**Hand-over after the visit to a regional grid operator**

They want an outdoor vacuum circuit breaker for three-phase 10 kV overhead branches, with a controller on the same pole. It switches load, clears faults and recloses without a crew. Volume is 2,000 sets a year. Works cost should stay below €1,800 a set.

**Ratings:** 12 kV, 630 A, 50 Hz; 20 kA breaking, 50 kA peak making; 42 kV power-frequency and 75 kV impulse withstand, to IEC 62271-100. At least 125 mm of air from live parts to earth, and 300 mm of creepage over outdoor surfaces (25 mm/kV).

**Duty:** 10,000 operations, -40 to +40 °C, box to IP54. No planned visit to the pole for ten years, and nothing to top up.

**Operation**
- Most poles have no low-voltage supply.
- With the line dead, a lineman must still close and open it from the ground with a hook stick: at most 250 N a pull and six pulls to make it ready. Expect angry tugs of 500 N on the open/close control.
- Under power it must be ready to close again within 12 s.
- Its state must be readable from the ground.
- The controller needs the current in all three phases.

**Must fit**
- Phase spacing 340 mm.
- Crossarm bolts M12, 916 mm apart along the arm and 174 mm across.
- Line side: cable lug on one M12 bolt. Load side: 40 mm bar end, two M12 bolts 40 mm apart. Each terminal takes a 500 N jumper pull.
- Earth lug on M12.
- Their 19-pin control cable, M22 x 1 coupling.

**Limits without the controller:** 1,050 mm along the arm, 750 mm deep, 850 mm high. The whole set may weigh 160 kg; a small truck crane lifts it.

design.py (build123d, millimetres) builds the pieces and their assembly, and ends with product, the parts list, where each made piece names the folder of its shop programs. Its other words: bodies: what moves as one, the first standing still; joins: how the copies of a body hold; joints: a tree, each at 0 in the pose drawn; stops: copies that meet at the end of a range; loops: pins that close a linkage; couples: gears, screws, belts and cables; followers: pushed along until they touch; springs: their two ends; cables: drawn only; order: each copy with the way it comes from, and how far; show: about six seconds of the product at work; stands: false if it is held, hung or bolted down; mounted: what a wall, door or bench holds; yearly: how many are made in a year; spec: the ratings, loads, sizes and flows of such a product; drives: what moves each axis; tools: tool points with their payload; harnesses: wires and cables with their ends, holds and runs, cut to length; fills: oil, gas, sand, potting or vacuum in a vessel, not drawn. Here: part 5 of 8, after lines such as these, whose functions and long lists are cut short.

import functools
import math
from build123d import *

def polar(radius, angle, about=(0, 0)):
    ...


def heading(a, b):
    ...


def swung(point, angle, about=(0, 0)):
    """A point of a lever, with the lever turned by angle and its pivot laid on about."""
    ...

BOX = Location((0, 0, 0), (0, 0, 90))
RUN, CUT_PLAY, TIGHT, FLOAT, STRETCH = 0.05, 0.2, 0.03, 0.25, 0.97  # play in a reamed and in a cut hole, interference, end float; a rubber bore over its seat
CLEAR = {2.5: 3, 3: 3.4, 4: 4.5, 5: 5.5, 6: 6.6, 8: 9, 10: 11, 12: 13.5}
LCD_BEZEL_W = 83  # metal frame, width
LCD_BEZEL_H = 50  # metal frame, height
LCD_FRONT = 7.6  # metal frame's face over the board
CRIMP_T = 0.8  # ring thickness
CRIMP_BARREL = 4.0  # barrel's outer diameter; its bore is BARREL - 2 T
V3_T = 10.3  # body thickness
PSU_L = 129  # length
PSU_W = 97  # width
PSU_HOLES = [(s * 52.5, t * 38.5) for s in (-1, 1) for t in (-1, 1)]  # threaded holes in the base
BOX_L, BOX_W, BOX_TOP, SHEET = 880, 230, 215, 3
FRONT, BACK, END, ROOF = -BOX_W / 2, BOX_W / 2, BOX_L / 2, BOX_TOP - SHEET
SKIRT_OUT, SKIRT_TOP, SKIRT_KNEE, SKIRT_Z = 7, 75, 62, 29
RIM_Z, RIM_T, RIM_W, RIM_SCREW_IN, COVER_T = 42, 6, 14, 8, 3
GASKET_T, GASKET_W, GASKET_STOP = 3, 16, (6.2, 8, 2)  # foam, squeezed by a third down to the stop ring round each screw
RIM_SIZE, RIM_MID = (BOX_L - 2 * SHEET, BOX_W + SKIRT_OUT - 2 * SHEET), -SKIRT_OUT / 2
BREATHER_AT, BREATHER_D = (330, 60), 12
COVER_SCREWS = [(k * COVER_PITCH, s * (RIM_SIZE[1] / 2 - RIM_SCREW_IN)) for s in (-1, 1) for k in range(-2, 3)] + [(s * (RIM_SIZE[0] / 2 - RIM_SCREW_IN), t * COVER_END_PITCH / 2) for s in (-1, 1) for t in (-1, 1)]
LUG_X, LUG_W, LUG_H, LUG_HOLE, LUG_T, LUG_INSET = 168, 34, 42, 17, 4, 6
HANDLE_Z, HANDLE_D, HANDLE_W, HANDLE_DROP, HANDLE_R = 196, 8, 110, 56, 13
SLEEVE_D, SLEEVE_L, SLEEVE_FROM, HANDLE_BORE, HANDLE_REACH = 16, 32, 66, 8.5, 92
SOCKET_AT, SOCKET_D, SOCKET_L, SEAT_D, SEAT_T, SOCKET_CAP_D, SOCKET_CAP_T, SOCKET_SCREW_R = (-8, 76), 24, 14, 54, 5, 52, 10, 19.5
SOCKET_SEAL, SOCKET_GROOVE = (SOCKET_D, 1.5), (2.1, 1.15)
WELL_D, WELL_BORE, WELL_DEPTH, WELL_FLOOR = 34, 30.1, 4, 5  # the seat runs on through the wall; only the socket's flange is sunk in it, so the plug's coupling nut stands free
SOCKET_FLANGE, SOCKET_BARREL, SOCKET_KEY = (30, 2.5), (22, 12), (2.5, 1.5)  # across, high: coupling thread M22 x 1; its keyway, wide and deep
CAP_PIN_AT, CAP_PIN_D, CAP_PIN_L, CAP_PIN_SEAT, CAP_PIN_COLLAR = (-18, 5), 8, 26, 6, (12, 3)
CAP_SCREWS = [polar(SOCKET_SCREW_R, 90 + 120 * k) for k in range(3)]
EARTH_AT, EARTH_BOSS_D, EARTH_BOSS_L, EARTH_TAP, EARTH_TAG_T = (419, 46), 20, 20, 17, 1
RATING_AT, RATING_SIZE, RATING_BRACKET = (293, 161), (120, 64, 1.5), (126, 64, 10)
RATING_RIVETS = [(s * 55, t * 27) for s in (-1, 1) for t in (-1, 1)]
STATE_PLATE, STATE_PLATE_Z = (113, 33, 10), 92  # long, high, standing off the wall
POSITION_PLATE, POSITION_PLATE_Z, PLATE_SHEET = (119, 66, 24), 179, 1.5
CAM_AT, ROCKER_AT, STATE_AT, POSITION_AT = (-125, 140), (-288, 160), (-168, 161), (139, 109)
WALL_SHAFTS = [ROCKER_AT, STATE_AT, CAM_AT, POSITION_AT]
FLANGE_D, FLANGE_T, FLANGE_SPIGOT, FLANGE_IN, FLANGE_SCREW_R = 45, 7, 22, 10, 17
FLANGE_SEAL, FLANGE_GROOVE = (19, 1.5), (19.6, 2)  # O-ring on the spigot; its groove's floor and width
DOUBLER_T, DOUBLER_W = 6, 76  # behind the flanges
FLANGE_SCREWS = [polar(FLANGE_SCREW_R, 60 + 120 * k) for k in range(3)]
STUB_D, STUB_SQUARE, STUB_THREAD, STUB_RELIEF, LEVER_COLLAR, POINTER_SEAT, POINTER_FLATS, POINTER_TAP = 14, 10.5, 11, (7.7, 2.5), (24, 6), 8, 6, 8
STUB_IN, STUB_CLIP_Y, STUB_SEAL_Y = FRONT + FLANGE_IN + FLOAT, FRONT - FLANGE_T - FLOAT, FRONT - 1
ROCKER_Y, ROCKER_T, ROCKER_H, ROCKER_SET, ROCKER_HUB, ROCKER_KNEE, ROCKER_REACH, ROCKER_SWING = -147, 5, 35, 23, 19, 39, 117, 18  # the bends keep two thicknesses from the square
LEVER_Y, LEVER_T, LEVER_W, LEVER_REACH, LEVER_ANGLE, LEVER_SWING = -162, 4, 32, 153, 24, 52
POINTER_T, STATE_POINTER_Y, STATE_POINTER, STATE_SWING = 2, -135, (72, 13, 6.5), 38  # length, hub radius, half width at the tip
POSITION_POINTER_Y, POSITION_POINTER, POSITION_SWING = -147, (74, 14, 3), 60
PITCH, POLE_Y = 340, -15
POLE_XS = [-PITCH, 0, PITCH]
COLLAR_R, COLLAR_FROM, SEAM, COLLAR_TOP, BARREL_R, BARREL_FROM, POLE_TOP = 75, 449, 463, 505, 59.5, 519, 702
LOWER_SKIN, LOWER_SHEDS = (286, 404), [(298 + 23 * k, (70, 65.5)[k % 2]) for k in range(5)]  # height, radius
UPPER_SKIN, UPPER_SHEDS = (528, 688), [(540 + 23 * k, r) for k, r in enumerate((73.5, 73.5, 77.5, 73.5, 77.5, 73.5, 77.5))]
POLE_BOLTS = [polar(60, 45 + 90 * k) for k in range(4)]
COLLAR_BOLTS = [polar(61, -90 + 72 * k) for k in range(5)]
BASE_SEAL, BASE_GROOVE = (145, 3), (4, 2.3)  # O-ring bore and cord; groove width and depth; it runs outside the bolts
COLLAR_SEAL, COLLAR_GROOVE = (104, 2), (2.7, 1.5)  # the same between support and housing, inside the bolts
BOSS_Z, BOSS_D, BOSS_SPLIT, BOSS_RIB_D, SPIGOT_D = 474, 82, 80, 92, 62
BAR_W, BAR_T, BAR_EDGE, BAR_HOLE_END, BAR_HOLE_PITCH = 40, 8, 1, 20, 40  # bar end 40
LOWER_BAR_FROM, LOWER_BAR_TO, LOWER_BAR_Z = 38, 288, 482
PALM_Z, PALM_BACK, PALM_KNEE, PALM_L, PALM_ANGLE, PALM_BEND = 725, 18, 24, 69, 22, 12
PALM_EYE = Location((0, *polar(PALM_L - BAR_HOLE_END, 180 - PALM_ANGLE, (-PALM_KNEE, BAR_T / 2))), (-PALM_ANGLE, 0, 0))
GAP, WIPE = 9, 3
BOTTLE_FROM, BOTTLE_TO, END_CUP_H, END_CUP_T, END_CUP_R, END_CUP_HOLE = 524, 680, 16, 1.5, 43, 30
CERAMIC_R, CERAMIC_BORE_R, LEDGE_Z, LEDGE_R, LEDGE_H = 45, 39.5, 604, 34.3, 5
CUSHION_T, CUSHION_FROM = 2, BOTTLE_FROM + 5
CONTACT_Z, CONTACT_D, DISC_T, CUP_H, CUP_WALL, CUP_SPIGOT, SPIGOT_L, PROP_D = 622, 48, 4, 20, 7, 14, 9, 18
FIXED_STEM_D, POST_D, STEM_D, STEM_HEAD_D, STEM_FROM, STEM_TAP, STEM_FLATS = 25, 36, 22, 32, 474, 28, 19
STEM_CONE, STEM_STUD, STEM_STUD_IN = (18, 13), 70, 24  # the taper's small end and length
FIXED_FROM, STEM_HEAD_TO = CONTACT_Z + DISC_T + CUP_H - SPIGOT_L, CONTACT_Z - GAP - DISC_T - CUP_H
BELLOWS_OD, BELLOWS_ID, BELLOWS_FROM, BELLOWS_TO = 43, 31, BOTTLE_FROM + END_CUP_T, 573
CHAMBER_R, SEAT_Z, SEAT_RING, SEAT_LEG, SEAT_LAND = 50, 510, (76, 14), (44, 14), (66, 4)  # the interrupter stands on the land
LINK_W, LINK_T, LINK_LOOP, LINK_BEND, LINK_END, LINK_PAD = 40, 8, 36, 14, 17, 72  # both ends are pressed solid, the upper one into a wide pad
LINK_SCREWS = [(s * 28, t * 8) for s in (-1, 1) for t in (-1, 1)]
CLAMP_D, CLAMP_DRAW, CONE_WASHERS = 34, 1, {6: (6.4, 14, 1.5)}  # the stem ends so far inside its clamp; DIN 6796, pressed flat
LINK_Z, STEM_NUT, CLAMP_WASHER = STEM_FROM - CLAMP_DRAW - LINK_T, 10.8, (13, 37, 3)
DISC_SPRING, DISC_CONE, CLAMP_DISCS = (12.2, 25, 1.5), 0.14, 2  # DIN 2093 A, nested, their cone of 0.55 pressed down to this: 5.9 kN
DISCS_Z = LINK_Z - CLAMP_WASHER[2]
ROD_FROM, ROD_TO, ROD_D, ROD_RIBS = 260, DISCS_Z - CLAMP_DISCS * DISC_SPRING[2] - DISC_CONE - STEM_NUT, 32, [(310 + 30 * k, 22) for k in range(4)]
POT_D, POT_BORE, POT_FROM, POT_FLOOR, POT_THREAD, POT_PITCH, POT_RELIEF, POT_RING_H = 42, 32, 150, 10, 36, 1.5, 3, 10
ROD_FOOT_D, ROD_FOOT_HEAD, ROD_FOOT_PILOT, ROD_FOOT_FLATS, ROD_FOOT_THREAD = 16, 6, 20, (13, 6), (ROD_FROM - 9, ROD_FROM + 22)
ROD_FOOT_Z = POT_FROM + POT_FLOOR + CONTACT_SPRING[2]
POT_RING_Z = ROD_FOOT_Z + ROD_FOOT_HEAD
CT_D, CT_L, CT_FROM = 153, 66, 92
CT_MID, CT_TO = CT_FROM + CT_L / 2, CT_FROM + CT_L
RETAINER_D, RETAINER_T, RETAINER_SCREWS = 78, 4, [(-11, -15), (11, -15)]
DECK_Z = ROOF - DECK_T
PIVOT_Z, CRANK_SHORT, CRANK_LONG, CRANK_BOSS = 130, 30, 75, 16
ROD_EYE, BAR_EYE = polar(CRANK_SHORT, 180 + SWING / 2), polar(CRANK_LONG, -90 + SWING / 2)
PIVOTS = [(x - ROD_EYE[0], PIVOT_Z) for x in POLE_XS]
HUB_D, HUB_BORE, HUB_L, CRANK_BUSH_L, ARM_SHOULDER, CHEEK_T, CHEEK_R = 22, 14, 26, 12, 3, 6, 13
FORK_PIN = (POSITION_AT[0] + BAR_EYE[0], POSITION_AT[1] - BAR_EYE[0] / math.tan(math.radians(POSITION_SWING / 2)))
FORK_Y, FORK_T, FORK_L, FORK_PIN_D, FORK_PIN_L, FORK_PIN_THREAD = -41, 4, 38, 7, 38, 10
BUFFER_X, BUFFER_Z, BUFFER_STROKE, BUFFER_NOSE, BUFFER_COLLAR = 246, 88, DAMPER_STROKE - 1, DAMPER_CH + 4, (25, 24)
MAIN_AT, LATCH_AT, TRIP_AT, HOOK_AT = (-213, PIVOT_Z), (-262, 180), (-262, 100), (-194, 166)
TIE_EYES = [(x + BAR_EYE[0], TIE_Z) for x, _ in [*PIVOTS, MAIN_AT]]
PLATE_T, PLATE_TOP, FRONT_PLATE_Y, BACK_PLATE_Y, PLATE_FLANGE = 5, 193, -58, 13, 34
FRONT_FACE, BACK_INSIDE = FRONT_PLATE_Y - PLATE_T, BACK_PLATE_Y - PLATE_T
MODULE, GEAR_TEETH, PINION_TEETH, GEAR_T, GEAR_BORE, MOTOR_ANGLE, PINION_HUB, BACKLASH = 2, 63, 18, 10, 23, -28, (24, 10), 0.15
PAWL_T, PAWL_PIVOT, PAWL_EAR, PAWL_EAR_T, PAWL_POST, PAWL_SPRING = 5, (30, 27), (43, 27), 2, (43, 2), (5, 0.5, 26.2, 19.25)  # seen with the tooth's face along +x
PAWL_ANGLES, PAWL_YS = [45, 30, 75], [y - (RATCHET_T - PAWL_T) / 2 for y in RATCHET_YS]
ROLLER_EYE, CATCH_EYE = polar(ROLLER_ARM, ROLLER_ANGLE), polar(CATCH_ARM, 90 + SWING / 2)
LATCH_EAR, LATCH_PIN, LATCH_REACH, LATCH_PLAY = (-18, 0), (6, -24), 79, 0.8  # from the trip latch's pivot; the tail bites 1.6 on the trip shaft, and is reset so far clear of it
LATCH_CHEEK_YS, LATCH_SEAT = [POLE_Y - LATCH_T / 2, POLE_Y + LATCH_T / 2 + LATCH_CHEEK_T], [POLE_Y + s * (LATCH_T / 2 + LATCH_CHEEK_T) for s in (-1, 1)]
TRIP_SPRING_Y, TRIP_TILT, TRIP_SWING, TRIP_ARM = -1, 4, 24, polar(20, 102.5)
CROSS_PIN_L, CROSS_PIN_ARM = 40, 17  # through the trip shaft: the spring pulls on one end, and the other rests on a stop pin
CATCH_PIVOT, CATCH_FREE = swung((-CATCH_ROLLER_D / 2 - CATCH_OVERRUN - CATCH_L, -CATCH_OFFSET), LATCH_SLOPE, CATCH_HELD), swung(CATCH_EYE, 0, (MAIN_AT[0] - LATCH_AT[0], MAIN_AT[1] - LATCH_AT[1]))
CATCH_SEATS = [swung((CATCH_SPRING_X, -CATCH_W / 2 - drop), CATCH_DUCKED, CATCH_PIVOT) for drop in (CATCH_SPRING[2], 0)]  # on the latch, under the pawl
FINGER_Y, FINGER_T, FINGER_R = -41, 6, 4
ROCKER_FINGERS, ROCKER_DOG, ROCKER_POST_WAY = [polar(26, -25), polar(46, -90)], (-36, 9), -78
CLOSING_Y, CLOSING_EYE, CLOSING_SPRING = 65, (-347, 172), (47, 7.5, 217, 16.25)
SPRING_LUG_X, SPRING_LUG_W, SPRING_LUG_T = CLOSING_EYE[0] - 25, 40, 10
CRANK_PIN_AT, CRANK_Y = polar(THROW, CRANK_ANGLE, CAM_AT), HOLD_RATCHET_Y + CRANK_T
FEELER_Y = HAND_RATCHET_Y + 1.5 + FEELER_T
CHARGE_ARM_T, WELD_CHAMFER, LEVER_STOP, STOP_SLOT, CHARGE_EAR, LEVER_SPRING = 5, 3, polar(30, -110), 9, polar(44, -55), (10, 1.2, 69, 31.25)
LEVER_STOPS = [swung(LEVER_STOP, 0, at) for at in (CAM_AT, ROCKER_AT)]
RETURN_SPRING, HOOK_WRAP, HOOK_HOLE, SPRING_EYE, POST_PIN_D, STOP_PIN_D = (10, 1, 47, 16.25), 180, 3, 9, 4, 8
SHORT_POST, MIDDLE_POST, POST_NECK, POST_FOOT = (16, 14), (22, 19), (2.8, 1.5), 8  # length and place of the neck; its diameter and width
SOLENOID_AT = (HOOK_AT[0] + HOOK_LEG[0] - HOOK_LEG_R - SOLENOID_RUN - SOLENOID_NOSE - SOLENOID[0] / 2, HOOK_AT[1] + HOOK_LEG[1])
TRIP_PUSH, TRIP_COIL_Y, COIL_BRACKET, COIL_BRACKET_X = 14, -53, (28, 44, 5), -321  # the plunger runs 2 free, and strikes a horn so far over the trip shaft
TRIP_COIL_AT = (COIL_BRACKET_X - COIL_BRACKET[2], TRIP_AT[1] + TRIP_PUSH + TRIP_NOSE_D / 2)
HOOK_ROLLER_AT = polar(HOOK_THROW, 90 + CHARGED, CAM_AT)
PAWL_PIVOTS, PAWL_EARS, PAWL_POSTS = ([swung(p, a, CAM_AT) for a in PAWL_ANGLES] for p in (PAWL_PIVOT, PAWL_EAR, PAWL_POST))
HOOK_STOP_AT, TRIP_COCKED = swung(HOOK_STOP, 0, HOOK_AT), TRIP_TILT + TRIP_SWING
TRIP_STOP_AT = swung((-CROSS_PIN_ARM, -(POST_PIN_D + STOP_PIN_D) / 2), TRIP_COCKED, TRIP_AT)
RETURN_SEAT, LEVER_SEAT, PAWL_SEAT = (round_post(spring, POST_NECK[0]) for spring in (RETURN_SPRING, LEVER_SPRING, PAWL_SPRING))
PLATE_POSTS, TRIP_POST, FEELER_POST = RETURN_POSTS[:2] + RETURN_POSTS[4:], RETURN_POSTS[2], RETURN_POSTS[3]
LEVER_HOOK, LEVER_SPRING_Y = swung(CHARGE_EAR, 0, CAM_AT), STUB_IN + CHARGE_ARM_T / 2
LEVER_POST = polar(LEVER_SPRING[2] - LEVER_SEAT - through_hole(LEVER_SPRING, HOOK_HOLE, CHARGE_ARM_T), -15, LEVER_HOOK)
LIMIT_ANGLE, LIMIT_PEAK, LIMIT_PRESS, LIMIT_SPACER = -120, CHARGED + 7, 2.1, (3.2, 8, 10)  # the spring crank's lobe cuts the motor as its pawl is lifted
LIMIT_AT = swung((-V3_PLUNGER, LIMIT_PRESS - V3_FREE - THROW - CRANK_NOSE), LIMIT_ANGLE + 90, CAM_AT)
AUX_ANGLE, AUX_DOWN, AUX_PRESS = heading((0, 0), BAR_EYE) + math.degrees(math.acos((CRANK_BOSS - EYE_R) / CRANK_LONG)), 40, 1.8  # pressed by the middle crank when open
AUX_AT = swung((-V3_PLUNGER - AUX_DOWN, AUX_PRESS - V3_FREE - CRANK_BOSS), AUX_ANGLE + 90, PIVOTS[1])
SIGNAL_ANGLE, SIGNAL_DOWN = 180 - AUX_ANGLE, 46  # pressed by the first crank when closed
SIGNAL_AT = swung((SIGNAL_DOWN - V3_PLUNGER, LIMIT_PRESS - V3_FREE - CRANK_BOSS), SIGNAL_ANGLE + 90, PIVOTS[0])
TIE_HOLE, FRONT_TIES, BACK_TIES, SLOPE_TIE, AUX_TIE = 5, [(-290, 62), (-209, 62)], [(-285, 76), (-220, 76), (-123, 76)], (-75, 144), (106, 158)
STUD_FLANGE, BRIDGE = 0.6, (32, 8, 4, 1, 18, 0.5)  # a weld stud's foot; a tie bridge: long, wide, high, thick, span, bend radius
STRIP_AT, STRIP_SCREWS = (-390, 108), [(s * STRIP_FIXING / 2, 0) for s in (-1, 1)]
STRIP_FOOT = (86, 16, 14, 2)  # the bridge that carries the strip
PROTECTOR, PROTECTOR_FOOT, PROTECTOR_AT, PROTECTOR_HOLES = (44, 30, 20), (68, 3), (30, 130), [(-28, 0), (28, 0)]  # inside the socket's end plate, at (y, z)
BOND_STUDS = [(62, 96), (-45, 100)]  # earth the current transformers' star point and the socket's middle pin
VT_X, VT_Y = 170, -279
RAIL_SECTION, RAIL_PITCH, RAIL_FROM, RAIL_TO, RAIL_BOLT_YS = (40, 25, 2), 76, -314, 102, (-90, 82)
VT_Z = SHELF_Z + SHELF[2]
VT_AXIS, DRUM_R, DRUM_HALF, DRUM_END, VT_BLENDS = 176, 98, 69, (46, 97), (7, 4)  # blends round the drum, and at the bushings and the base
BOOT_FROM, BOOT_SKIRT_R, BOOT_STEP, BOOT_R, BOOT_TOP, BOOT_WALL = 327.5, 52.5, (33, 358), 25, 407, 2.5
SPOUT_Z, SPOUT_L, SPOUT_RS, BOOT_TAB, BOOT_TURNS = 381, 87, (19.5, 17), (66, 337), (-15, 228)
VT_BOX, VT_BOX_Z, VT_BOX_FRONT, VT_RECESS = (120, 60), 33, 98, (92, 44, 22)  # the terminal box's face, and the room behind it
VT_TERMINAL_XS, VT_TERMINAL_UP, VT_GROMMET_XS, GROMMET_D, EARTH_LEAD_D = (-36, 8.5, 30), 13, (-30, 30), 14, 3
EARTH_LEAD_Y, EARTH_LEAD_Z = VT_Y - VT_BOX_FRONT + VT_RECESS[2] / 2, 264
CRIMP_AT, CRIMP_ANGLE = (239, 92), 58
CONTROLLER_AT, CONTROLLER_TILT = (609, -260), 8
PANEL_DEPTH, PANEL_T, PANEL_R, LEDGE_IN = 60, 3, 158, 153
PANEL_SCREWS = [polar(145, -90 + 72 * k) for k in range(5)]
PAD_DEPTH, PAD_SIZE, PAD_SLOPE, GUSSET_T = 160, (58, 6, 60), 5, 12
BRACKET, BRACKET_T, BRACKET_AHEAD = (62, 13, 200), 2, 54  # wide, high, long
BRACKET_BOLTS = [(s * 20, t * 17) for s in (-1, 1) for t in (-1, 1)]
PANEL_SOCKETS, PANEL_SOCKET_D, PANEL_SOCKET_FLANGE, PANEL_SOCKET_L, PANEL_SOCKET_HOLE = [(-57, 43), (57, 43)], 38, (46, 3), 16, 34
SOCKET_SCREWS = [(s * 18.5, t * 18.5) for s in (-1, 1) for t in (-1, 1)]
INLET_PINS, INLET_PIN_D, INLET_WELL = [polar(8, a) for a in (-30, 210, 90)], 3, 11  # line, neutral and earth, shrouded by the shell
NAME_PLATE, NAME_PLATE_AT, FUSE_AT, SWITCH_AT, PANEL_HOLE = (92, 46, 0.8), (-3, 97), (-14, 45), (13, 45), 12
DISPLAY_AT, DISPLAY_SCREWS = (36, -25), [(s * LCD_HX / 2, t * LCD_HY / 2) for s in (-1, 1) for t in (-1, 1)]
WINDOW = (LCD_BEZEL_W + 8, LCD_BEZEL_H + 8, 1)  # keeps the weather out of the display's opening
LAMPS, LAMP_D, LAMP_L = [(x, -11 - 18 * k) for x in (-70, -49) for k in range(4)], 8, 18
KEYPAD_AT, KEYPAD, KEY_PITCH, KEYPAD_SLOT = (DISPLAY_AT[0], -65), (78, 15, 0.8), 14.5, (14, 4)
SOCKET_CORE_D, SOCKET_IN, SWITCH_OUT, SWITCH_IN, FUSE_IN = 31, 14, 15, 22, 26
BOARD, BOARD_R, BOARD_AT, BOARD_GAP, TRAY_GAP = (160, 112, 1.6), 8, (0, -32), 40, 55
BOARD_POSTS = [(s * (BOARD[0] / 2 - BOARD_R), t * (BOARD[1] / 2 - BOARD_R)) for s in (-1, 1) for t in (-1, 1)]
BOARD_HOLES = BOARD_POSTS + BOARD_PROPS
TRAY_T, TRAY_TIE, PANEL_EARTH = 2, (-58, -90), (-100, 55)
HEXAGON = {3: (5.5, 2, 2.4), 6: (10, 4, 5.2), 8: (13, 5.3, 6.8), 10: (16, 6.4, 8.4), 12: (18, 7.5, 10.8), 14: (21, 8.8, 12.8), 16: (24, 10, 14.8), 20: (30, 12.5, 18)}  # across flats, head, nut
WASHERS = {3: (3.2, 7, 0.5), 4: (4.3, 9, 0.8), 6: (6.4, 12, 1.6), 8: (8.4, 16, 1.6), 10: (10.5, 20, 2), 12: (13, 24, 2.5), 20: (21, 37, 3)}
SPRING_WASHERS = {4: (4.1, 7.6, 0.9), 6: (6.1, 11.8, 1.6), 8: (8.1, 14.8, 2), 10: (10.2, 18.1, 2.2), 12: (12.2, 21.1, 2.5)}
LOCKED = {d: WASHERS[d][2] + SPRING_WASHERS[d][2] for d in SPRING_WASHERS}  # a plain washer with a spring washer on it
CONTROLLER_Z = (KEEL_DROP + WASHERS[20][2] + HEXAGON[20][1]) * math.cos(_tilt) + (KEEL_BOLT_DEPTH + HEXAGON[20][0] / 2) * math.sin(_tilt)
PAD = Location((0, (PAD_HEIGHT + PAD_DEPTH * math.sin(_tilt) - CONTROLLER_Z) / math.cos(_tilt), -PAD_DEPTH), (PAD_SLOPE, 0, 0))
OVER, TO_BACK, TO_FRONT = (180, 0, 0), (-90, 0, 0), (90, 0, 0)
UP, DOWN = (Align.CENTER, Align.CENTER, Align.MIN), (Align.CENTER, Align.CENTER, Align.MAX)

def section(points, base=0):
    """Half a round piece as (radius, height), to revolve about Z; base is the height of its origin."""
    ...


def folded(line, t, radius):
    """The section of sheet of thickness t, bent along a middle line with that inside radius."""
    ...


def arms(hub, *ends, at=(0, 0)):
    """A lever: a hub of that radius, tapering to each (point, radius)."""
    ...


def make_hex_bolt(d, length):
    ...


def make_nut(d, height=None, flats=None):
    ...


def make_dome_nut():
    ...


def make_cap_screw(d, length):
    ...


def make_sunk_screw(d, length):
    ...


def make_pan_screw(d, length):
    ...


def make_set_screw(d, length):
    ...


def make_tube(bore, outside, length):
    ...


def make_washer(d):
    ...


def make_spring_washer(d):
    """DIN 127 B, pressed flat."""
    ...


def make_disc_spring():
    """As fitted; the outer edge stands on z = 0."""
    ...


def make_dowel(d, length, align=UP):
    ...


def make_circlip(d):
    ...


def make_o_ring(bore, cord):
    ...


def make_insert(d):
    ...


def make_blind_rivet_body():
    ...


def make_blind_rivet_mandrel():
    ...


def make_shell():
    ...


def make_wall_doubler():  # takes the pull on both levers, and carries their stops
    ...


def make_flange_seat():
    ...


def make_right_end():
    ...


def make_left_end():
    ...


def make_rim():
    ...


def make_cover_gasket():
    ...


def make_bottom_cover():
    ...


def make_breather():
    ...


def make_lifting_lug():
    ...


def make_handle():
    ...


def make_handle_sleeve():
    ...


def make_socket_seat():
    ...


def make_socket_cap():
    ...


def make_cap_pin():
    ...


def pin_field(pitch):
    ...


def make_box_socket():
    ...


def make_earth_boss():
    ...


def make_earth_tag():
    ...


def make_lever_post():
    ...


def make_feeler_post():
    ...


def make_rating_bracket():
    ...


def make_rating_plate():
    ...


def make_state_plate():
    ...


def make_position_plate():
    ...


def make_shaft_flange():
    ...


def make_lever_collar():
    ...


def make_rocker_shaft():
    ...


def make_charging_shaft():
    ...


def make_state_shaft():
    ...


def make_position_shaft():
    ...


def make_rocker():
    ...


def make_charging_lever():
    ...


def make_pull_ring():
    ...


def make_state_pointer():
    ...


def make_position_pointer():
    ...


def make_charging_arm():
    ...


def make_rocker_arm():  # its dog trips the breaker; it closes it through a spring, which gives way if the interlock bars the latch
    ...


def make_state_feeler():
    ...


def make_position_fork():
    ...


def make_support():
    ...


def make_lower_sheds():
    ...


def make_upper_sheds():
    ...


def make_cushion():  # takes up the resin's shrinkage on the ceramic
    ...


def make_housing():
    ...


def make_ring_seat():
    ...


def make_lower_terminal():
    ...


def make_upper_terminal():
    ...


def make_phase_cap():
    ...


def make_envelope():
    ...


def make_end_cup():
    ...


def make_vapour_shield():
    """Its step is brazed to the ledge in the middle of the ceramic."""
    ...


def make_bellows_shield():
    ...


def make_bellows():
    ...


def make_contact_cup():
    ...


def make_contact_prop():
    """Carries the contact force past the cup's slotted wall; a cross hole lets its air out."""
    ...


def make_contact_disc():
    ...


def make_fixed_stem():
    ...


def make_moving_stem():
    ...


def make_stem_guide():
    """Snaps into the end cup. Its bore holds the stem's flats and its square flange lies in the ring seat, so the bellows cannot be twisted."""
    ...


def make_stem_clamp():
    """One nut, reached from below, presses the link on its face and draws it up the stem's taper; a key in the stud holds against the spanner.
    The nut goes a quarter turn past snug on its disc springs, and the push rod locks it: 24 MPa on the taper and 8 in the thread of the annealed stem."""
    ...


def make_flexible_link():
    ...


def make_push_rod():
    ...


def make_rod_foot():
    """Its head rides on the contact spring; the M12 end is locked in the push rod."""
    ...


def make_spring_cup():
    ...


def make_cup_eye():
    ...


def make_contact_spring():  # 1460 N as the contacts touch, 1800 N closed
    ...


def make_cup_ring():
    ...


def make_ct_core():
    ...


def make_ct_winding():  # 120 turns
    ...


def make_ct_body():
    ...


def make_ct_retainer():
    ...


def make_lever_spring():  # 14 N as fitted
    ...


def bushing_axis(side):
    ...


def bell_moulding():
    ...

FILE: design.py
def make_bell():
    with BuildPart() as bell:
        add(bell_moulding())
        with Locations(*[PAD * Location((x, 0, z), TO_BACK) for x, z in BRACKET_BOLTS]):
            Cylinder(CLEAR[6] / 2, PAD_SIZE[1], align=UP, mode=Mode.SUBTRACT)
    return bell.part


def make_controller_bracket():
    wide, high, long = BRACKET
    x, y = (wide - BRACKET_T) / 2, -BRACKET_T / 2
    with BuildPart() as bracket:
        extrude(Plane.XY.offset(BRACKET_AHEAD) * folded([(-x, -high), (-x, y), (x, y), (x, -high)], BRACKET_T, BRACKET_T), -long)
        with BuildSketch(Plane.XZ):
            with Locations(*BRACKET_BOLTS):
                Circle(CLEAR[6] / 2)
            with Locations((0, BRACKET_AHEAD - long + 25), (0, BRACKET_AHEAD - long + 85)):
                Circle(14 / 2)  # for the pole bands
        extrude(amount=BRACKET_T, mode=Mode.SUBTRACT)
    return bracket.part


def make_panel_gasket():
    with BuildPart() as gasket:
        Cylinder(PANEL_R, GASKET_T, align=DOWN)
        Hole(PANEL_R - 22)
        with Locations(*PANEL_SCREWS):
            Hole(GASKET_STOP[1] / 2)
    return gasket.part

def make_panel():
    with BuildPart() as panel:
        with BuildSketch():
            Circle(PANEL_R)
            for places, d in ((PANEL_SCREWS, CLEAR[6]), (PANEL_SOCKETS, PANEL_SOCKET_HOLE), ([FUSE_AT, SWITCH_AT], PANEL_HOLE + 0.2), (LAMPS, LAMP_D + 0.2)):
                with Locations(*places):
                    Circle(d / 2, mode=Mode.SUBTRACT)
            with Locations(*PANEL_SOCKETS), Locations(*SOCKET_SCREWS):
                Circle(3 / 2, mode=Mode.SUBTRACT)  # tapped M3
            with Locations(DISPLAY_AT):
                Rectangle(LCD_BEZEL_W + 0.6, LCD_BEZEL_H + 0.6, mode=Mode.SUBTRACT)
            with Locations(KEYPAD_AT):
                SlotOverall(*KEYPAD_SLOT, mode=Mode.SUBTRACT)  # the keypad's tail
        extrude(amount=-PANEL_T)
    return panel.part


def make_display_window():
    with BuildPart() as window:
        with BuildSketch():
            RectangleRounded(*WINDOW[:2], 2)
        extrude(amount=WINDOW[2])
    return window.part


def make_name_plate():
    with BuildPart() as plate:
        with BuildSketch():
            RectangleRounded(*NAME_PLATE[:2], 1.5)
        extrude(amount=NAME_PLATE[2])
    return plate.part


def socket_key():
    with BuildPart() as key:
        with Locations((0, SOCKET_CORE_D / 2, PANEL_SOCKET_L)):
            Box(SOCKET_KEY[0], 2 * SOCKET_KEY[1], INLET_WELL, align=DOWN)
    return key.part


@functools.cache
def make_panel_socket():
    side, t = PANEL_SOCKET_FLANGE
    with BuildPart() as socket:
        with BuildSketch():
            RectangleRounded(side, side, 4)
            with Locations(*SOCKET_SCREWS):
                Circle(CLEAR[3] / 2, mode=Mode.SUBTRACT)
        extrude(amount=t)
        Cylinder(PANEL_SOCKET_D / 2, PANEL_SOCKET_L, align=UP)
        Cylinder(PANEL_SOCKET_HOLE / 2 - 0.2, SOCKET_IN, align=DOWN)
        Hole(SOCKET_CORE_D / 2)
        Cylinder(SOCKET_CORE_D / 2 + 1, t, align=UP, mode=Mode.SUBTRACT)
        add(socket_key())
    return socket.part


@functools.cache
def socket_insulator(face):
    with BuildPart() as core:
        with Locations((0, 0, face)):
            Cylinder(SOCKET_CORE_D / 2, face + SOCKET_IN, align=DOWN)
        Cylinder(SOCKET_CORE_D / 2 + 1, PANEL_SOCKET_FLANGE[1], align=UP)
    return core.part


def make_socket_core():
    with BuildPart() as core:
        add(socket_insulator(PANEL_SOCKET_L - 2))
        add(socket_key(), mode=Mode.SUBTRACT)
        extrude(Plane.XY.offset(PANEL_SOCKET_L) * pin_field(6), -10, mode=Mode.SUBTRACT)
    return core.part


def make_inlet_core():
    """Three male pins, of which the earth's leads: the live cable ends in sleeves, and neither cable fits the other's socket."""
    with BuildPart() as core:
        add(socket_insulator(PANEL_SOCKET_L - INLET_WELL))
        for at, short in zip(INLET_PINS, (3, 3, 1)):
            with Locations(at):
                Cylinder(INLET_PIN_D / 2, PANEL_SOCKET_L - short, align=UP)
    return core.part


def make_dust_cap():
    with BuildPart() as cap:
        revolve(section([(STRETCH * PANEL_SOCKET_D / 2, -9), (PANEL_SOCKET_D / 2 + 2, -9), (PANEL_SOCKET_D / 2 + 2, 2, 1.5), (0, 2), (0, 0), (STRETCH * PANEL_SOCKET_D / 2, 0)]), Axis.Z)
    return cap.part


def make_fuse_holder():
    with BuildPart() as holder:
        revolve(section([(0, -FUSE_IN), (PANEL_HOLE / 2, -FUSE_IN), (PANEL_HOLE / 2, 0), (9, 0), (9, 4), (7.5, 4), (7.5, 13, 1.5), (0, 13)]), Axis.Z)
    return holder.part


def make_mode_switch():
    with BuildPart() as switch:
        revolve(section([(0, -SWITCH_IN), (PANEL_HOLE / 2, -SWITCH_IN), (PANEL_HOLE / 2, 0), (9, 0), (9, 2), (3, 2), (3, 5.2), (6.5, 5.2), (6.5, SWITCH_OUT, 2), (0, SWITCH_OUT)]), Axis.Z)
    return switch.part


def make_mode_lever():
    with BuildPart() as lever:
        extrude(Plane.XY.offset(2.1) * arms(5, ((0, -26), 5)), 3)
        Hole(3.05)
    return lever.part


@functools.cache
def make_lamp():
    with BuildPart() as lamp:
        revolve(section([(0, -LAMP_L), (LAMP_D / 2, -LAMP_L), (LAMP_D / 2, 0), (5, 0), (5, 1.5), (3.5, 1.5), (3.5, 5, 3), (0, 5)]), Axis.Z)
    return lamp.part


def make_keypad():
    with BuildPart() as pad:
        with BuildSketch():
            RectangleRounded(*KEYPAD[:2], 2)
        extrude(amount=KEYPAD[2])
        with GridLocations(KEY_PITCH, 0, 5, 1):
            Cylinder(5, 2 * KEYPAD[2], align=UP)
    return pad.part


@functools.cache
def make_standoff(length, male):
    with BuildPart() as standoff:
        with BuildSketch():
            RegularPolygon(HEXAGON[3][0] / 2, 6, major_radius=False)
        extrude(amount=length)
        with Locations((0, 0, length)):
            Cylinder(3 / 2, 9, align=DOWN, mode=Mode.SUBTRACT)
        if male:
            Cylinder(3 / 2, 6, align=DOWN)
        else:
            Cylinder(3 / 2, 9, align=UP, mode=Mode.SUBTRACT)
    return standoff.part


def bare_board():
    with BuildPart() as board:
        with BuildSketch():
            RectangleRounded(*BOARD[:2], BOARD_R)
            with Locations(*BOARD_HOLES):
                Circle(3.2 / 2, mode=Mode.SUBTRACT)
        extrude(amount=BOARD[2])
    return board.part


def make_processor_board():
    return bare_board()


def make_relay_board():
    return bare_board()


def make_supply_tray():
    with BuildPart() as tray:
        with BuildSketch():
            RectangleRounded(*BOARD[:2], BOARD_R)
            RectangleRounded(PSU_W, PSU_L - BOARD_R, BOARD_R / 2)
            SlotCenterPoint((TRAY_TIE[0], -BOARD[1] / 2), TRAY_TIE, 12)  # the tongue that the mains wires are tied to
            with Locations(TRAY_TIE):
                Circle(TIE_HOLE / 2, mode=Mode.SUBTRACT)
            with Locations(*BOARD_POSTS, *[swung(p, -90) for p in PSU_HOLES]):
                Circle(CLEAR[3] / 2, mode=Mode.SUBTRACT)
        extrude(amount=TRAY_T)
    return tray.part


# ======== Places


def in_box(place, turn=(0, 0, 0)):
    return BOX * Location(place, turn)


def facing(at, y, angle=0):
    """On the lever side's (x, z), the piece's z to the front; angles run anticlockwise seen from there."""
    return in_box((at[0], y, at[1]), (90, 0, angle))


def backing(at, y, angle=0):
    """The same with the piece's z to the back."""
    return in_box((at[0], y, at[1]), (-90, 0, -angle))


def under(x, y, z):
    return in_box((x, y, z), (180, 0, 0))


def in_poles(z, spots=((0, 0),), turn=(0, 0, 0)):
    return [in_box((x + u, POLE_Y + v, z), turn) for x in POLE_XS for u, v in spots]


def in_plates(*spots):
    """On the outer faces of the mechanism's front and back plate."""
    return [place(at, y) for place, y in ((facing, FRONT_FACE), (backing, BACK_PLATE_Y)) for at in spots]


def xyz(at, y):
    """A point or a way of the box in the product's frame."""
    return [-y, at[0], at[1]]


def hooked(post, hook, y, seat):
    """A spring whose wire lies so far behind its post, toward its other hook."""
    way = heading(post, hook)
    return Plane(xyz(polar(-seat, way, post), y), xyz(polar(1, way + 90), 0), xyz(polar(1, way), 0)).location


def on(frame, spots, z=0, turn=(0, 0, 0)):
    return [frame * Location((*p, z), turn) for p in spots]


INSIDE = FRONT + SHEET
COVER = in_box((0, RIM_MID, RIM_Z - GASKET_STOP[2] - COVER_T))
GASKET_GIVE = (GASKET_T - GASKET_STOP[2]) / 2
SOCKET_FACE = BOX * Plane((-END, *SOCKET_AT), x_dir=(0, -1, 0), z_dir=(-1, 0, 0)).location
WELL = SOCKET_FACE * Location((0, 0, SEAT_T - WELL_DEPTH))
END_WALL = BOX * Plane.YZ.offset(SHEET - END).location
PROTECTOR_PLACE = END_WALL * Location(PROTECTOR_AT)
WALL_STUDS = on(END_WALL, BOND_STUDS) + on(PROTECTOR_PLACE, PROTECTOR_HOLES)
WALL_STUD_SEATS = on(END_WALL, BOND_STUDS, STUD_FLANGE + CRIMP_T) + on(PROTECTOR_PLACE, PROTECTOR_HOLES, PROTECTOR_FOOT[1])
HANDLE_X = END + SLEEVE_D / 2
PALM_HOLE = in_poles(PALM_Z)[0] * PALM_EYE * Location((0, 0, BAR_T / 2))
EARTH_Y = FRONT - SKIRT_OUT - EARTH_BOSS_L
RATING = facing(RATING_AT, FRONT - RATING_BRACKET[2])
STATE_ANGLE, POSITION_ANGLE = -90 - STATE_SWING / 2, 90 + POSITION_SWING / 2
LEVER_NUTS = [(ROCKER_AT, ROCKER_Y - ROCKER_T), (CAM_AT, LEVER_Y - LEVER_T)]
POINTER_SCREWS = [(STATE_AT, STATE_POINTER_Y - POINTER_T), (POSITION_AT, POSITION_POINTER_Y - POINTER_T)]
RING_PLACES = [*[facing(polar(ROCKER_REACH, a, ROCKER_AT), ROCKER_Y - ROCKER_SET - ROCKER_T / 2) for a in (180, 0)], facing(polar(LEVER_REACH, LEVER_ANGLE, CAM_AT), LEVER_Y - LEVER_T / 2)]
ROD_EYES = [swung(ROD_EYE, 0, p) for p in PIVOTS]
ROLLER_AT, CATCH_AT = swung(ROLLER_EYE, 0, MAIN_AT), swung(CATCH_EYE, 0, MAIN_AT)
LINK_PINS = [*ROD_EYES, *TIE_EYES, CATCH_AT]
SPRING_LUG = BOX * Plane((SPRING_LUG_X, CLOSING_Y, CLOSING_EYE[1]), x_dir=(0, -1, 0), z_dir=(-1, 0, 0)).location
SHEAVE = backing(CRANK_PIN_AT, CLOSING_Y - CRANK_BUSH_L / 2)
PINION_ANGLE = MOTOR_ANGLE + 180 / PINION_TEETH
PAWL_PIN_PLACES = [backing(PAWL_PIVOTS[1], PAWL_YS[1] - PAWL_T - FLOAT), facing(PAWL_PIVOTS[2], PAWL_YS[2] + FLOAT), backing(HOOK_ROLLER_AT, FINGER_Y - FINGER_T - FLOAT),
                   *[backing(swung(at, 0, LATCH_AT), LATCH_SEAT[0]) for at in (CATCH_PIVOT, LATCH_PIN)]]
CATCH_PIVOT_AT, CATCH_SEATS_AT = swung(CATCH_PIVOT, 0, LATCH_AT), [swung(seat, 0, LATCH_AT) for seat in CATCH_SEATS]
SHORT_POST_PLACES = [backing(PAWL_POSTS[0], PAWL_YS[0] - PAWL_T / 2 - SHORT_POST[1]), facing(PAWL_POSTS[1], PAWL_YS[1] - PAWL_T / 2 + SHORT_POST[1]), backing(PAWL_POSTS[2], BACK_INSIDE),
                     facing(TRIP_POST, BACK_PLATE_Y)]
STOP_PIN_PLACES = [backing(swung(ROCKER_DOG, 0, ROCKER_AT), STUB_IN), backing(HOOK_STOP_AT, FRONT_FACE), facing(TRIP_STOP_AT, BACK_PLATE_Y)]
CROSS_PIN = facing(TRIP_AT, TRIP_SPRING_Y, TRIP_COCKED) * Location((-CROSS_PIN_L / 2, 0, 0), (0, 90, 0))
CLOSING_COIL, TRIP_COIL_PLACE = backing(SOLENOID_AT, FRONT_PLATE_Y), in_box((TRIP_COIL_AT[0], TRIP_COIL_Y, TRIP_COIL_AT[1])) * Plane.YZ.location
LIMIT_Y, AUX_Y, SIGNAL_Y = BACK_PLATE_Y + LIMIT_SPACER[2] + V3_T, POLE_Y + CHEEK_T / 2 + V3_T, BACK_INSIDE - LIMIT_SPACER[2]
SWITCHES = [facing(LIMIT_AT, LIMIT_Y, LIMIT_ANGLE + 90), *[facing(AUX_AT, y, AUX_ANGLE + 90) for y in (POLE_Y - CHEEK_T / 2, AUX_Y)], facing(SIGNAL_AT, SIGNAL_Y, SIGNAL_ANGLE + 90)]  # motor, closing coil, trip coil, signal
BUFFER = in_box((BUFFER_X, POLE_Y, BUFFER_Z), (0, -90, 0))
RAIL_BOLTS = [(VT_X + s * RAIL_PITCH / 2, y) for s in (-1, 1) for y in RAIL_BOLT_YS]
VT = in_box((VT_X, VT_Y, VT_Z))
VT_COILS = VT * Location((0, 0, VT_AXIS), (0, 90, 0))
VT_FACE = facing((VT_X, VT_Z + VT_BOX_Z), VT_Y - VT_BOX_FRONT)
VT_TERMINALS = [(x, VT_TERMINAL_UP) for x in VT_TERMINAL_XS]
VT_SCREW_SEATS = on(VT_FACE, VT_TERMINALS, CRIMP_T - VT_RECESS[2])  # on the fuse's tags and the earth lead's lug
BUSHINGS = [VT * bushing_axis(side) for side in (-1, 1)]
BOOTS = [p * Location((0, 0, BOOT_FROM), (0, 0, turn)) for p, turn in zip(BUSHINGS, BOOT_TURNS)]
EARTH_LUG = facing(CRIMP_AT, EARTH_LEAD_Y + CRIMP_BARREL / 2, CRIMP_ANGLE)
CONTROLLER = in_box((*CONTROLLER_AT, CONTROLLER_Z), (90 - CONTROLLER_TILT, 0, 0))
PANEL = CONTROLLER * Location((0, 0, -PANEL_DEPTH))
DISPLAY = PANEL * Location((*DISPLAY_AT, -LCD_FRONT))
PAD_FACE = CONTROLLER * PAD * Location((0, 0, 0), TO_BACK)
DECKS = [PANEL * Location((*BOARD_AT, -PANEL_T - STUD_FLANGE - gaps - k * BOARD[2]), OVER) for k, gaps in enumerate((BOARD_GAP, 2 * BOARD_GAP, 2 * BOARD_GAP + TRAY_GAP))]  # the two boards and the supply's tray behind the panel
SUPPLY = DECKS[2] * Location((0, 0, TRAY_T), (0, 0, -90))
DISPLAY_STUDS, BOARD_STUDS, EARTH_STUDS = (on(PANEL * Location(at), spots, -PANEL_T, OVER) for at, spots in ((DISPLAY_AT, DISPLAY_SCREWS), (BOARD_AT, BOARD_HOLES), (PANEL_EARTH, [(0, 0)])))
DISPLAY_GAP = LCD_FRONT - PANEL_T
STRIP = facing(STRIP_AT, BACK - SHEET - STRIP_FOOT[2])

if __name__ == "__main__":
    assembly = Compound(children=[
        BOX * make_shell(),  # Shell
        in_box((-END, 0, 0)) * make_left_end(),  # Left end
        in_box((END, 0, 0)) * make_right_end(),  # Right end
        in_box((0, RIM_MID, RIM_Z)) * make_rim(),  # Rim
        COVER * Pos(Z=COVER_T - GASKET_GIVE) * make_cover_gasket(),  # Cover gasket
        *[p * make_tube(*GASKET_STOP) for p in on(COVER, COVER_SCREWS, COVER_T)],  # Cover stop ring
        COVER * make_bottom_cover(),  # Bottom cover
        COVER * Pos(*BREATHER_AT) * make_breather(),  # Breather
        COVER * Pos(*BREATHER_AT, COVER_T) * make_nut(BREATHER_D, 5, 17),  # Breather nut
        *[p * make_cap_screw(6, 12) for p in on(COVER, COVER_SCREWS, 0, OVER)],  # Cover screw
        *[facing((s * LUG_X, BOX_TOP), s * (BACK - LUG_INSET - LUG_T / 2) + LUG_T / 2) * make_lifting_lug() for s in (-1, 1)],  # Lifting lug
        *[in_box((s * HANDLE_X, 0, HANDLE_Z)) * make_handle() for s in (-1, 1)],  # Handle
        *[place((s * HANDLE_X, HANDLE_Z), t * SLEEVE_FROM) * make_handle_sleeve() for s in (-1, 1) for place, t in ((facing, -1), (backing, 1))],  # Handle sleeve
        SOCKET_FACE * make_socket_seat(),  # Socket seat
        WELL * make_box_socket(),  # Box socket
        WELL * Pos(Z=SOCKET_GROOVE[1] / 2) * make_o_ring(*SOCKET_SEAL),  # Socket seal
        WELL * Location((0, 0, -WELL_FLOOR), OVER) * make_nut(SOCKET_D, 5, 28),  # Socket nut
        SOCKET_FACE * Location((0, 0, SEAT_T)) * make_socket_cap(),  # Socket cap
        SOCKET_FACE * Location((*CAP_PIN_AT, SEAT_T)) * make_cap_pin(),  # Cap pin
        *[p * make_sunk_screw(4, 14) for p in on(SOCKET_FACE, CAP_SCREWS, SEAT_T + SOCKET_CAP_T)],  # Cap screw
        facing(EARTH_AT, FRONT - SKIRT_OUT) * make_earth_boss(),  # Earth boss
        facing(EARTH_AT, EARTH_Y) * make_earth_tag(),  # Earth tag
        facing(EARTH_AT, EARTH_Y - EARTH_TAG_T) * make_washer(12),  # Earth washer
        facing(EARTH_AT, EARTH_Y - EARTH_TAG_T - WASHERS[12][2]) * make_spring_washer(12),  # Earth lock washer
        facing(EARTH_AT, EARTH_Y - EARTH_TAG_T - LOCKED[12]) * make_hex_bolt(12, 20),  # Earth bolt
        facing(RATING_AT, FRONT) * make_rating_bracket(),  # Rating bracket
        RATING * make_rating_plate(),  # Rating plate
        *[p * make_blind_rivet_body() for p in on(RATING, RATING_RIVETS, RATING_SIZE[2])],  # Rating rivet
        *[p * make_blind_rivet_mandrel() for p in on(RATING, RATING_RIVETS, RATING_SIZE[2])],  # Rivet mandrel
        facing((STATE_AT[0], STATE_PLATE_Z), FRONT) * make_state_plate(),  # State plate
        facing((POSITION_AT[0], POSITION_PLATE_Z), FRONT) * make_position_plate(),  # Position plate

        facing(ROCKER_AT, INSIDE + DOUBLER_T) * make_wall_doubler(),  # Wall doubler
        facing(POSITION_AT, INSIDE + DOUBLER_T) * make_flange_seat(),  # Flange seat
        *[facing(at, FRONT + SHEET / 2) * make_o_ring(*FLANGE_SEAL) for at in WALL_SHAFTS],  # Flange seal
        *[facing(at, FRONT) * make_shaft_flange() for at in WALL_SHAFTS],  # Shaft flange
        *[p * make_pan_screw(4, 16) for at in WALL_SHAFTS for p in on(facing(at, FRONT), FLANGE_SCREWS, FLANGE_T)],  # Flange screw
        *[facing(at, STUB_SEAL_Y) * make_o_ring(11.3, 1.5) for at in WALL_SHAFTS],  # Shaft seal
        *[facing(at, STUB_CLIP_Y) * make_circlip(14) for at in WALL_SHAFTS],  # Shaft circlip
        backing(ROCKER_AT, ROCKER_Y - ROCKER_T - STUB_THREAD) * make_rocker_shaft(),  # Rocker shaft
        backing(CAM_AT, LEVER_Y - LEVER_T - STUB_THREAD, LEVER_ANGLE) * make_charging_shaft(),  # Charging shaft
        backing(STATE_AT, STATE_POINTER_Y - POINTER_T + 0.2, STATE_ANGLE) * make_state_shaft(),  # State shaft
        backing(POSITION_AT, POSITION_POINTER_Y - POINTER_T + 0.2, POSITION_ANGLE) * make_position_shaft(),  # Position shaft
        *[backing(*seat) * make_lever_collar() for seat in ((ROCKER_AT, ROCKER_Y), (CAM_AT, LEVER_Y, LEVER_ANGLE))],  # Lever collar
        facing(ROCKER_AT, ROCKER_Y) * make_rocker(),  # Rocker
        facing(CAM_AT, LEVER_Y, LEVER_ANGLE) * make_charging_lever(),  # Charging lever
        *[p * make_pull_ring() for p in RING_PLACES],  # Pull ring
        *[facing(at, y) * make_washer(10) for at, y in LEVER_NUTS],  # Lever washer
        *[facing(at, y - WASHERS[10][2]) * make_dome_nut() for at, y in LEVER_NUTS],  # Lever nut
        facing(STATE_AT, STATE_POINTER_Y, STATE_ANGLE) * make_state_pointer(),  # State pointer
        facing(POSITION_AT, POSITION_POINTER_Y, POSITION_ANGLE) * make_position_pointer(),  # Position pointer
        *[facing(at, y) * make_washer(4) for at, y in POINTER_SCREWS],  # Pointer washer
        *[facing(at, y - WASHERS[4][2]) * make_pan_screw(4, 8) for at, y in POINTER_SCREWS],  # Pointer screw
        facing(CAM_AT, STUB_IN + CHARGE_ARM_T) * make_charging_arm(),  # Charging arm
        facing(ROCKER_AT, STUB_IN + CHARGE_ARM_T) * make_rocker_arm(),  # Rocker arm
        *[backing(at, INSIDE) * make_dowel(STOP_PIN_D, 12) for at in LEVER_STOPS],  # Lever stop
        backing(LEVER_POST, INSIDE) * make_lever_post(),  # Lever post
        backing(FEELER_POST, INSIDE) * make_feeler_post(),  # Feeler post
        hooked(LEVER_POST, LEVER_HOOK, LEVER_SPRING_Y, LEVER_SEAT) * make_lever_spring(),  # Lever spring
        facing(STATE_AT, FEELER_Y) * make_state_feeler(),  # State feeler
        facing(POSITION_AT, FORK_Y, heading(POSITION_AT, FORK_PIN)) * make_position_fork(),  # Position fork

        *[p * make_support() for p in in_poles(BOX_TOP)],  # Support
        *[p * make_lower_sheds() for p in in_poles(LOWER_SKIN[0])],  # Lower sheds
        *[p * make_insert(10) for p in in_poles(BOX_TOP, POLE_BOLTS)],  # Support insert
        *[p * make_o_ring(*BASE_SEAL) for p in in_poles(BOX_TOP + BASE_GROOVE[1] / 2)],  # Pole seal
        *[p * make_spring_washer(10) for p in in_poles(DECK_Z, POLE_BOLTS, OVER)],  # Pole washer
        *[p * make_hex_bolt(10, 30) for p in in_poles(DECK_Z - SPRING_WASHERS[10][2], POLE_BOLTS, OVER)],  # Pole bolt
        *[p * make_o_ring(*COLLAR_SEAL) for p in in_poles(SEAM - COLLAR_GROOVE[1] / 2)],  # Collar seal
        *[p * make_housing() for p in in_poles(SEAM)],  # Housing
        *[p * make_upper_sheds() for p in in_poles(UPPER_SKIN[0])],  # Upper sheds
        *[p * make_insert(8) for p in in_poles(SEAM, COLLAR_BOLTS)],  # Collar insert
        *[p * make_washer(8) for p in in_poles(COLLAR_FROM, COLLAR_BOLTS, OVER)],  # Collar washer
        *[p * make_hex_bolt(8, 30) for p in in_poles(COLLAR_FROM - WASHERS[8][2], COLLAR_BOLTS, OVER)],  # Collar bolt
        *[p * make_ring_seat() for p in in_poles(SEAT_Z)],  # Ring seat
        *[p * make_lower_terminal() for p in in_poles(LOWER_BAR_Z, [(0, LOWER_BAR_FROM)])],  # Lower terminal
        *[p * make_upper_terminal() for p in in_poles(PALM_Z)],  # Upper terminal
        *[p * make_washer(12) for p in in_poles(PALM_Z + BAR_T)],  # Terminal washer
        *[p * make_spring_washer(12) for p in in_poles(PALM_Z + BAR_T + WASHERS[12][2])],  # Terminal lock washer

        *[p * make_hex_bolt(12, 35) for p in in_poles(PALM_Z + BAR_T + LOCKED[12])],  # Terminal bolt
        in_poles(POLE_TOP)[0] * make_phase_cap(),  # Yellow cap
        in_poles(POLE_TOP)[1] * make_phase_cap(),  # Green cap
        in_poles(POLE_TOP)[2] * make_phase_cap(),  # Red cap

        *[p * make_envelope() for p in in_poles(BOTTLE_FROM + END_CUP_H)],  # Envelope
        *[p * make_end_cup() for p in in_poles(BOTTLE_FROM) + in_poles(BOTTLE_TO, turn=OVER)],  # End cup
        *[p * make_cushion() for p in in_poles(CUSHION_FROM)],  # Cushion
        *[p * make_vapour_shield() for p in in_poles(LEDGE_Z)],  # Vapour shield
        *[p * make_bellows() for p in in_poles(BELLOWS_FROM)],  # Bellows
        *[p * make_bellows_shield() for p in in_poles(BELLOWS_TO)],  # Bellows shield
        *[p * make_contact_cup() for p in in_poles(STEM_HEAD_TO) + in_poles(CONTACT_Z + DISC_T + CUP_H, turn=OVER)],  # Contact cup
        *[p * make_contact_prop() for p in in_poles(CONTACT_Z - GAP - DISC_T, turn=OVER) + in_poles(CONTACT_Z + DISC_T)],  # Contact prop
        *[p * make_contact_disc() for p in in_poles(CONTACT_Z - GAP - DISC_T) + in_poles(CONTACT_Z + DISC_T, turn=OVER)],  # Contact disc
        *[p * make_fixed_stem() for p in in_poles(FIXED_FROM)],  # Fixed stem
        *[p * make_moving_stem() for p in in_poles(STEM_FROM)],  # Moving stem
        *[p * make_tube(40, 52, 0.5) for p in in_poles(BOTTLE_TO - END_CUP_T, turn=OVER)],  # Getter
        *[p * make_stem_guide() for p in in_poles(BOTTLE_FROM)],  # Stem guide
        *[p * make_stem_clamp() for p in in_poles(STEM_FROM)],  # Stem clamp
        *[p * make_tube(*CLAMP_WASHER) for p in in_poles(LINK_Z, turn=OVER)],  # Clamp washer
        *[p * Pos(Z=n * DISC_SPRING[2]) * make_disc_spring() for p in in_poles(DISCS_Z, turn=OVER) for n in range(CLAMP_DISCS)],  # Clamp lock washer
        *[p * make_nut(12, STEM_NUT) for p in in_poles(ROD_TO)],  # Clamp nut
        *[p * make_flexible_link() for p in in_poles(LINK_Z)],  # Flexible link
        *[p * make_tube(*CONE_WASHERS[6]) for p in in_poles(SEAT_Z - LINK_T, LINK_SCREWS, OVER)],  # Link lock washer
        *[p * make_cap_screw(6, 20) for p in in_poles(SEAT_Z - LINK_T - CONE_WASHERS[6][2], LINK_SCREWS, OVER)],  # Link screw
        *[p * make_set_screw(12, STEM_STUD) for p in in_poles(STEM_FROM + STEM_STUD_IN - STEM_STUD, turn=OVER)],  # Stem stud
        *[p * make_push_rod() for p in in_poles(ROD_FROM)],  # Push rod
        *[p * make_insert(12) for p in in_poles(ROD_FROM) + in_poles(ROD_TO, turn=OVER)],  # Rod insert
        *[p * make_nut(12, 6) for p in in_poles(ROD_FROM, turn=OVER)],  # Rod nut
        *[p * make_rod_foot() for p in in_poles(ROD_FOOT_Z - ROD_FOOT_PILOT)],  # Rod foot
        *[p * make_spring_cup() for p in in_poles(POT_FROM)],  # Spring cup
        *[p * make_cup_eye() for p in in_poles(PIVOT_Z + ROD_EYE[1])],  # Cup eye
        *[p * make_nut(12, 6) for p in in_poles(POT_FROM, turn=OVER)],  # Cup nut
        *[p * make_cup_ring() for p in in_poles(POT_RING_Z)],  # Cup ring
        *[p * make_contact_spring() for p in in_poles(POT_FROM + POT_FLOOR)],  # Contact spring

        *[backing((x, BOSS_Z), CT_FROM) * make_ct_core() for x in POLE_XS],  # CT core
        *[backing((x, BOSS_Z), CT_FROM) * make_ct_winding() for x in POLE_XS],  # CT winding
        *[backing((x, BOSS_Z), CT_FROM) * make_ct_body() for x in POLE_XS],  # CT body
        *[facing((x, BOSS_Z), CT_TO + RETAINER_T) * make_ct_retainer() for x in POLE_XS],  # CT retainer
        *[facing((x + u, BOSS_Z + v), CT_TO) * make_insert(8) for x in POLE_XS for u, v in RETAINER_SCREWS],  # Spigot insert
        *[backing((x + u, BOSS_Z + v), CT_TO + RETAINER_T) * make_cap_screw(8, 20) for x in POLE_XS for u, v in RETAINER_SCREWS],  # Retainer screw
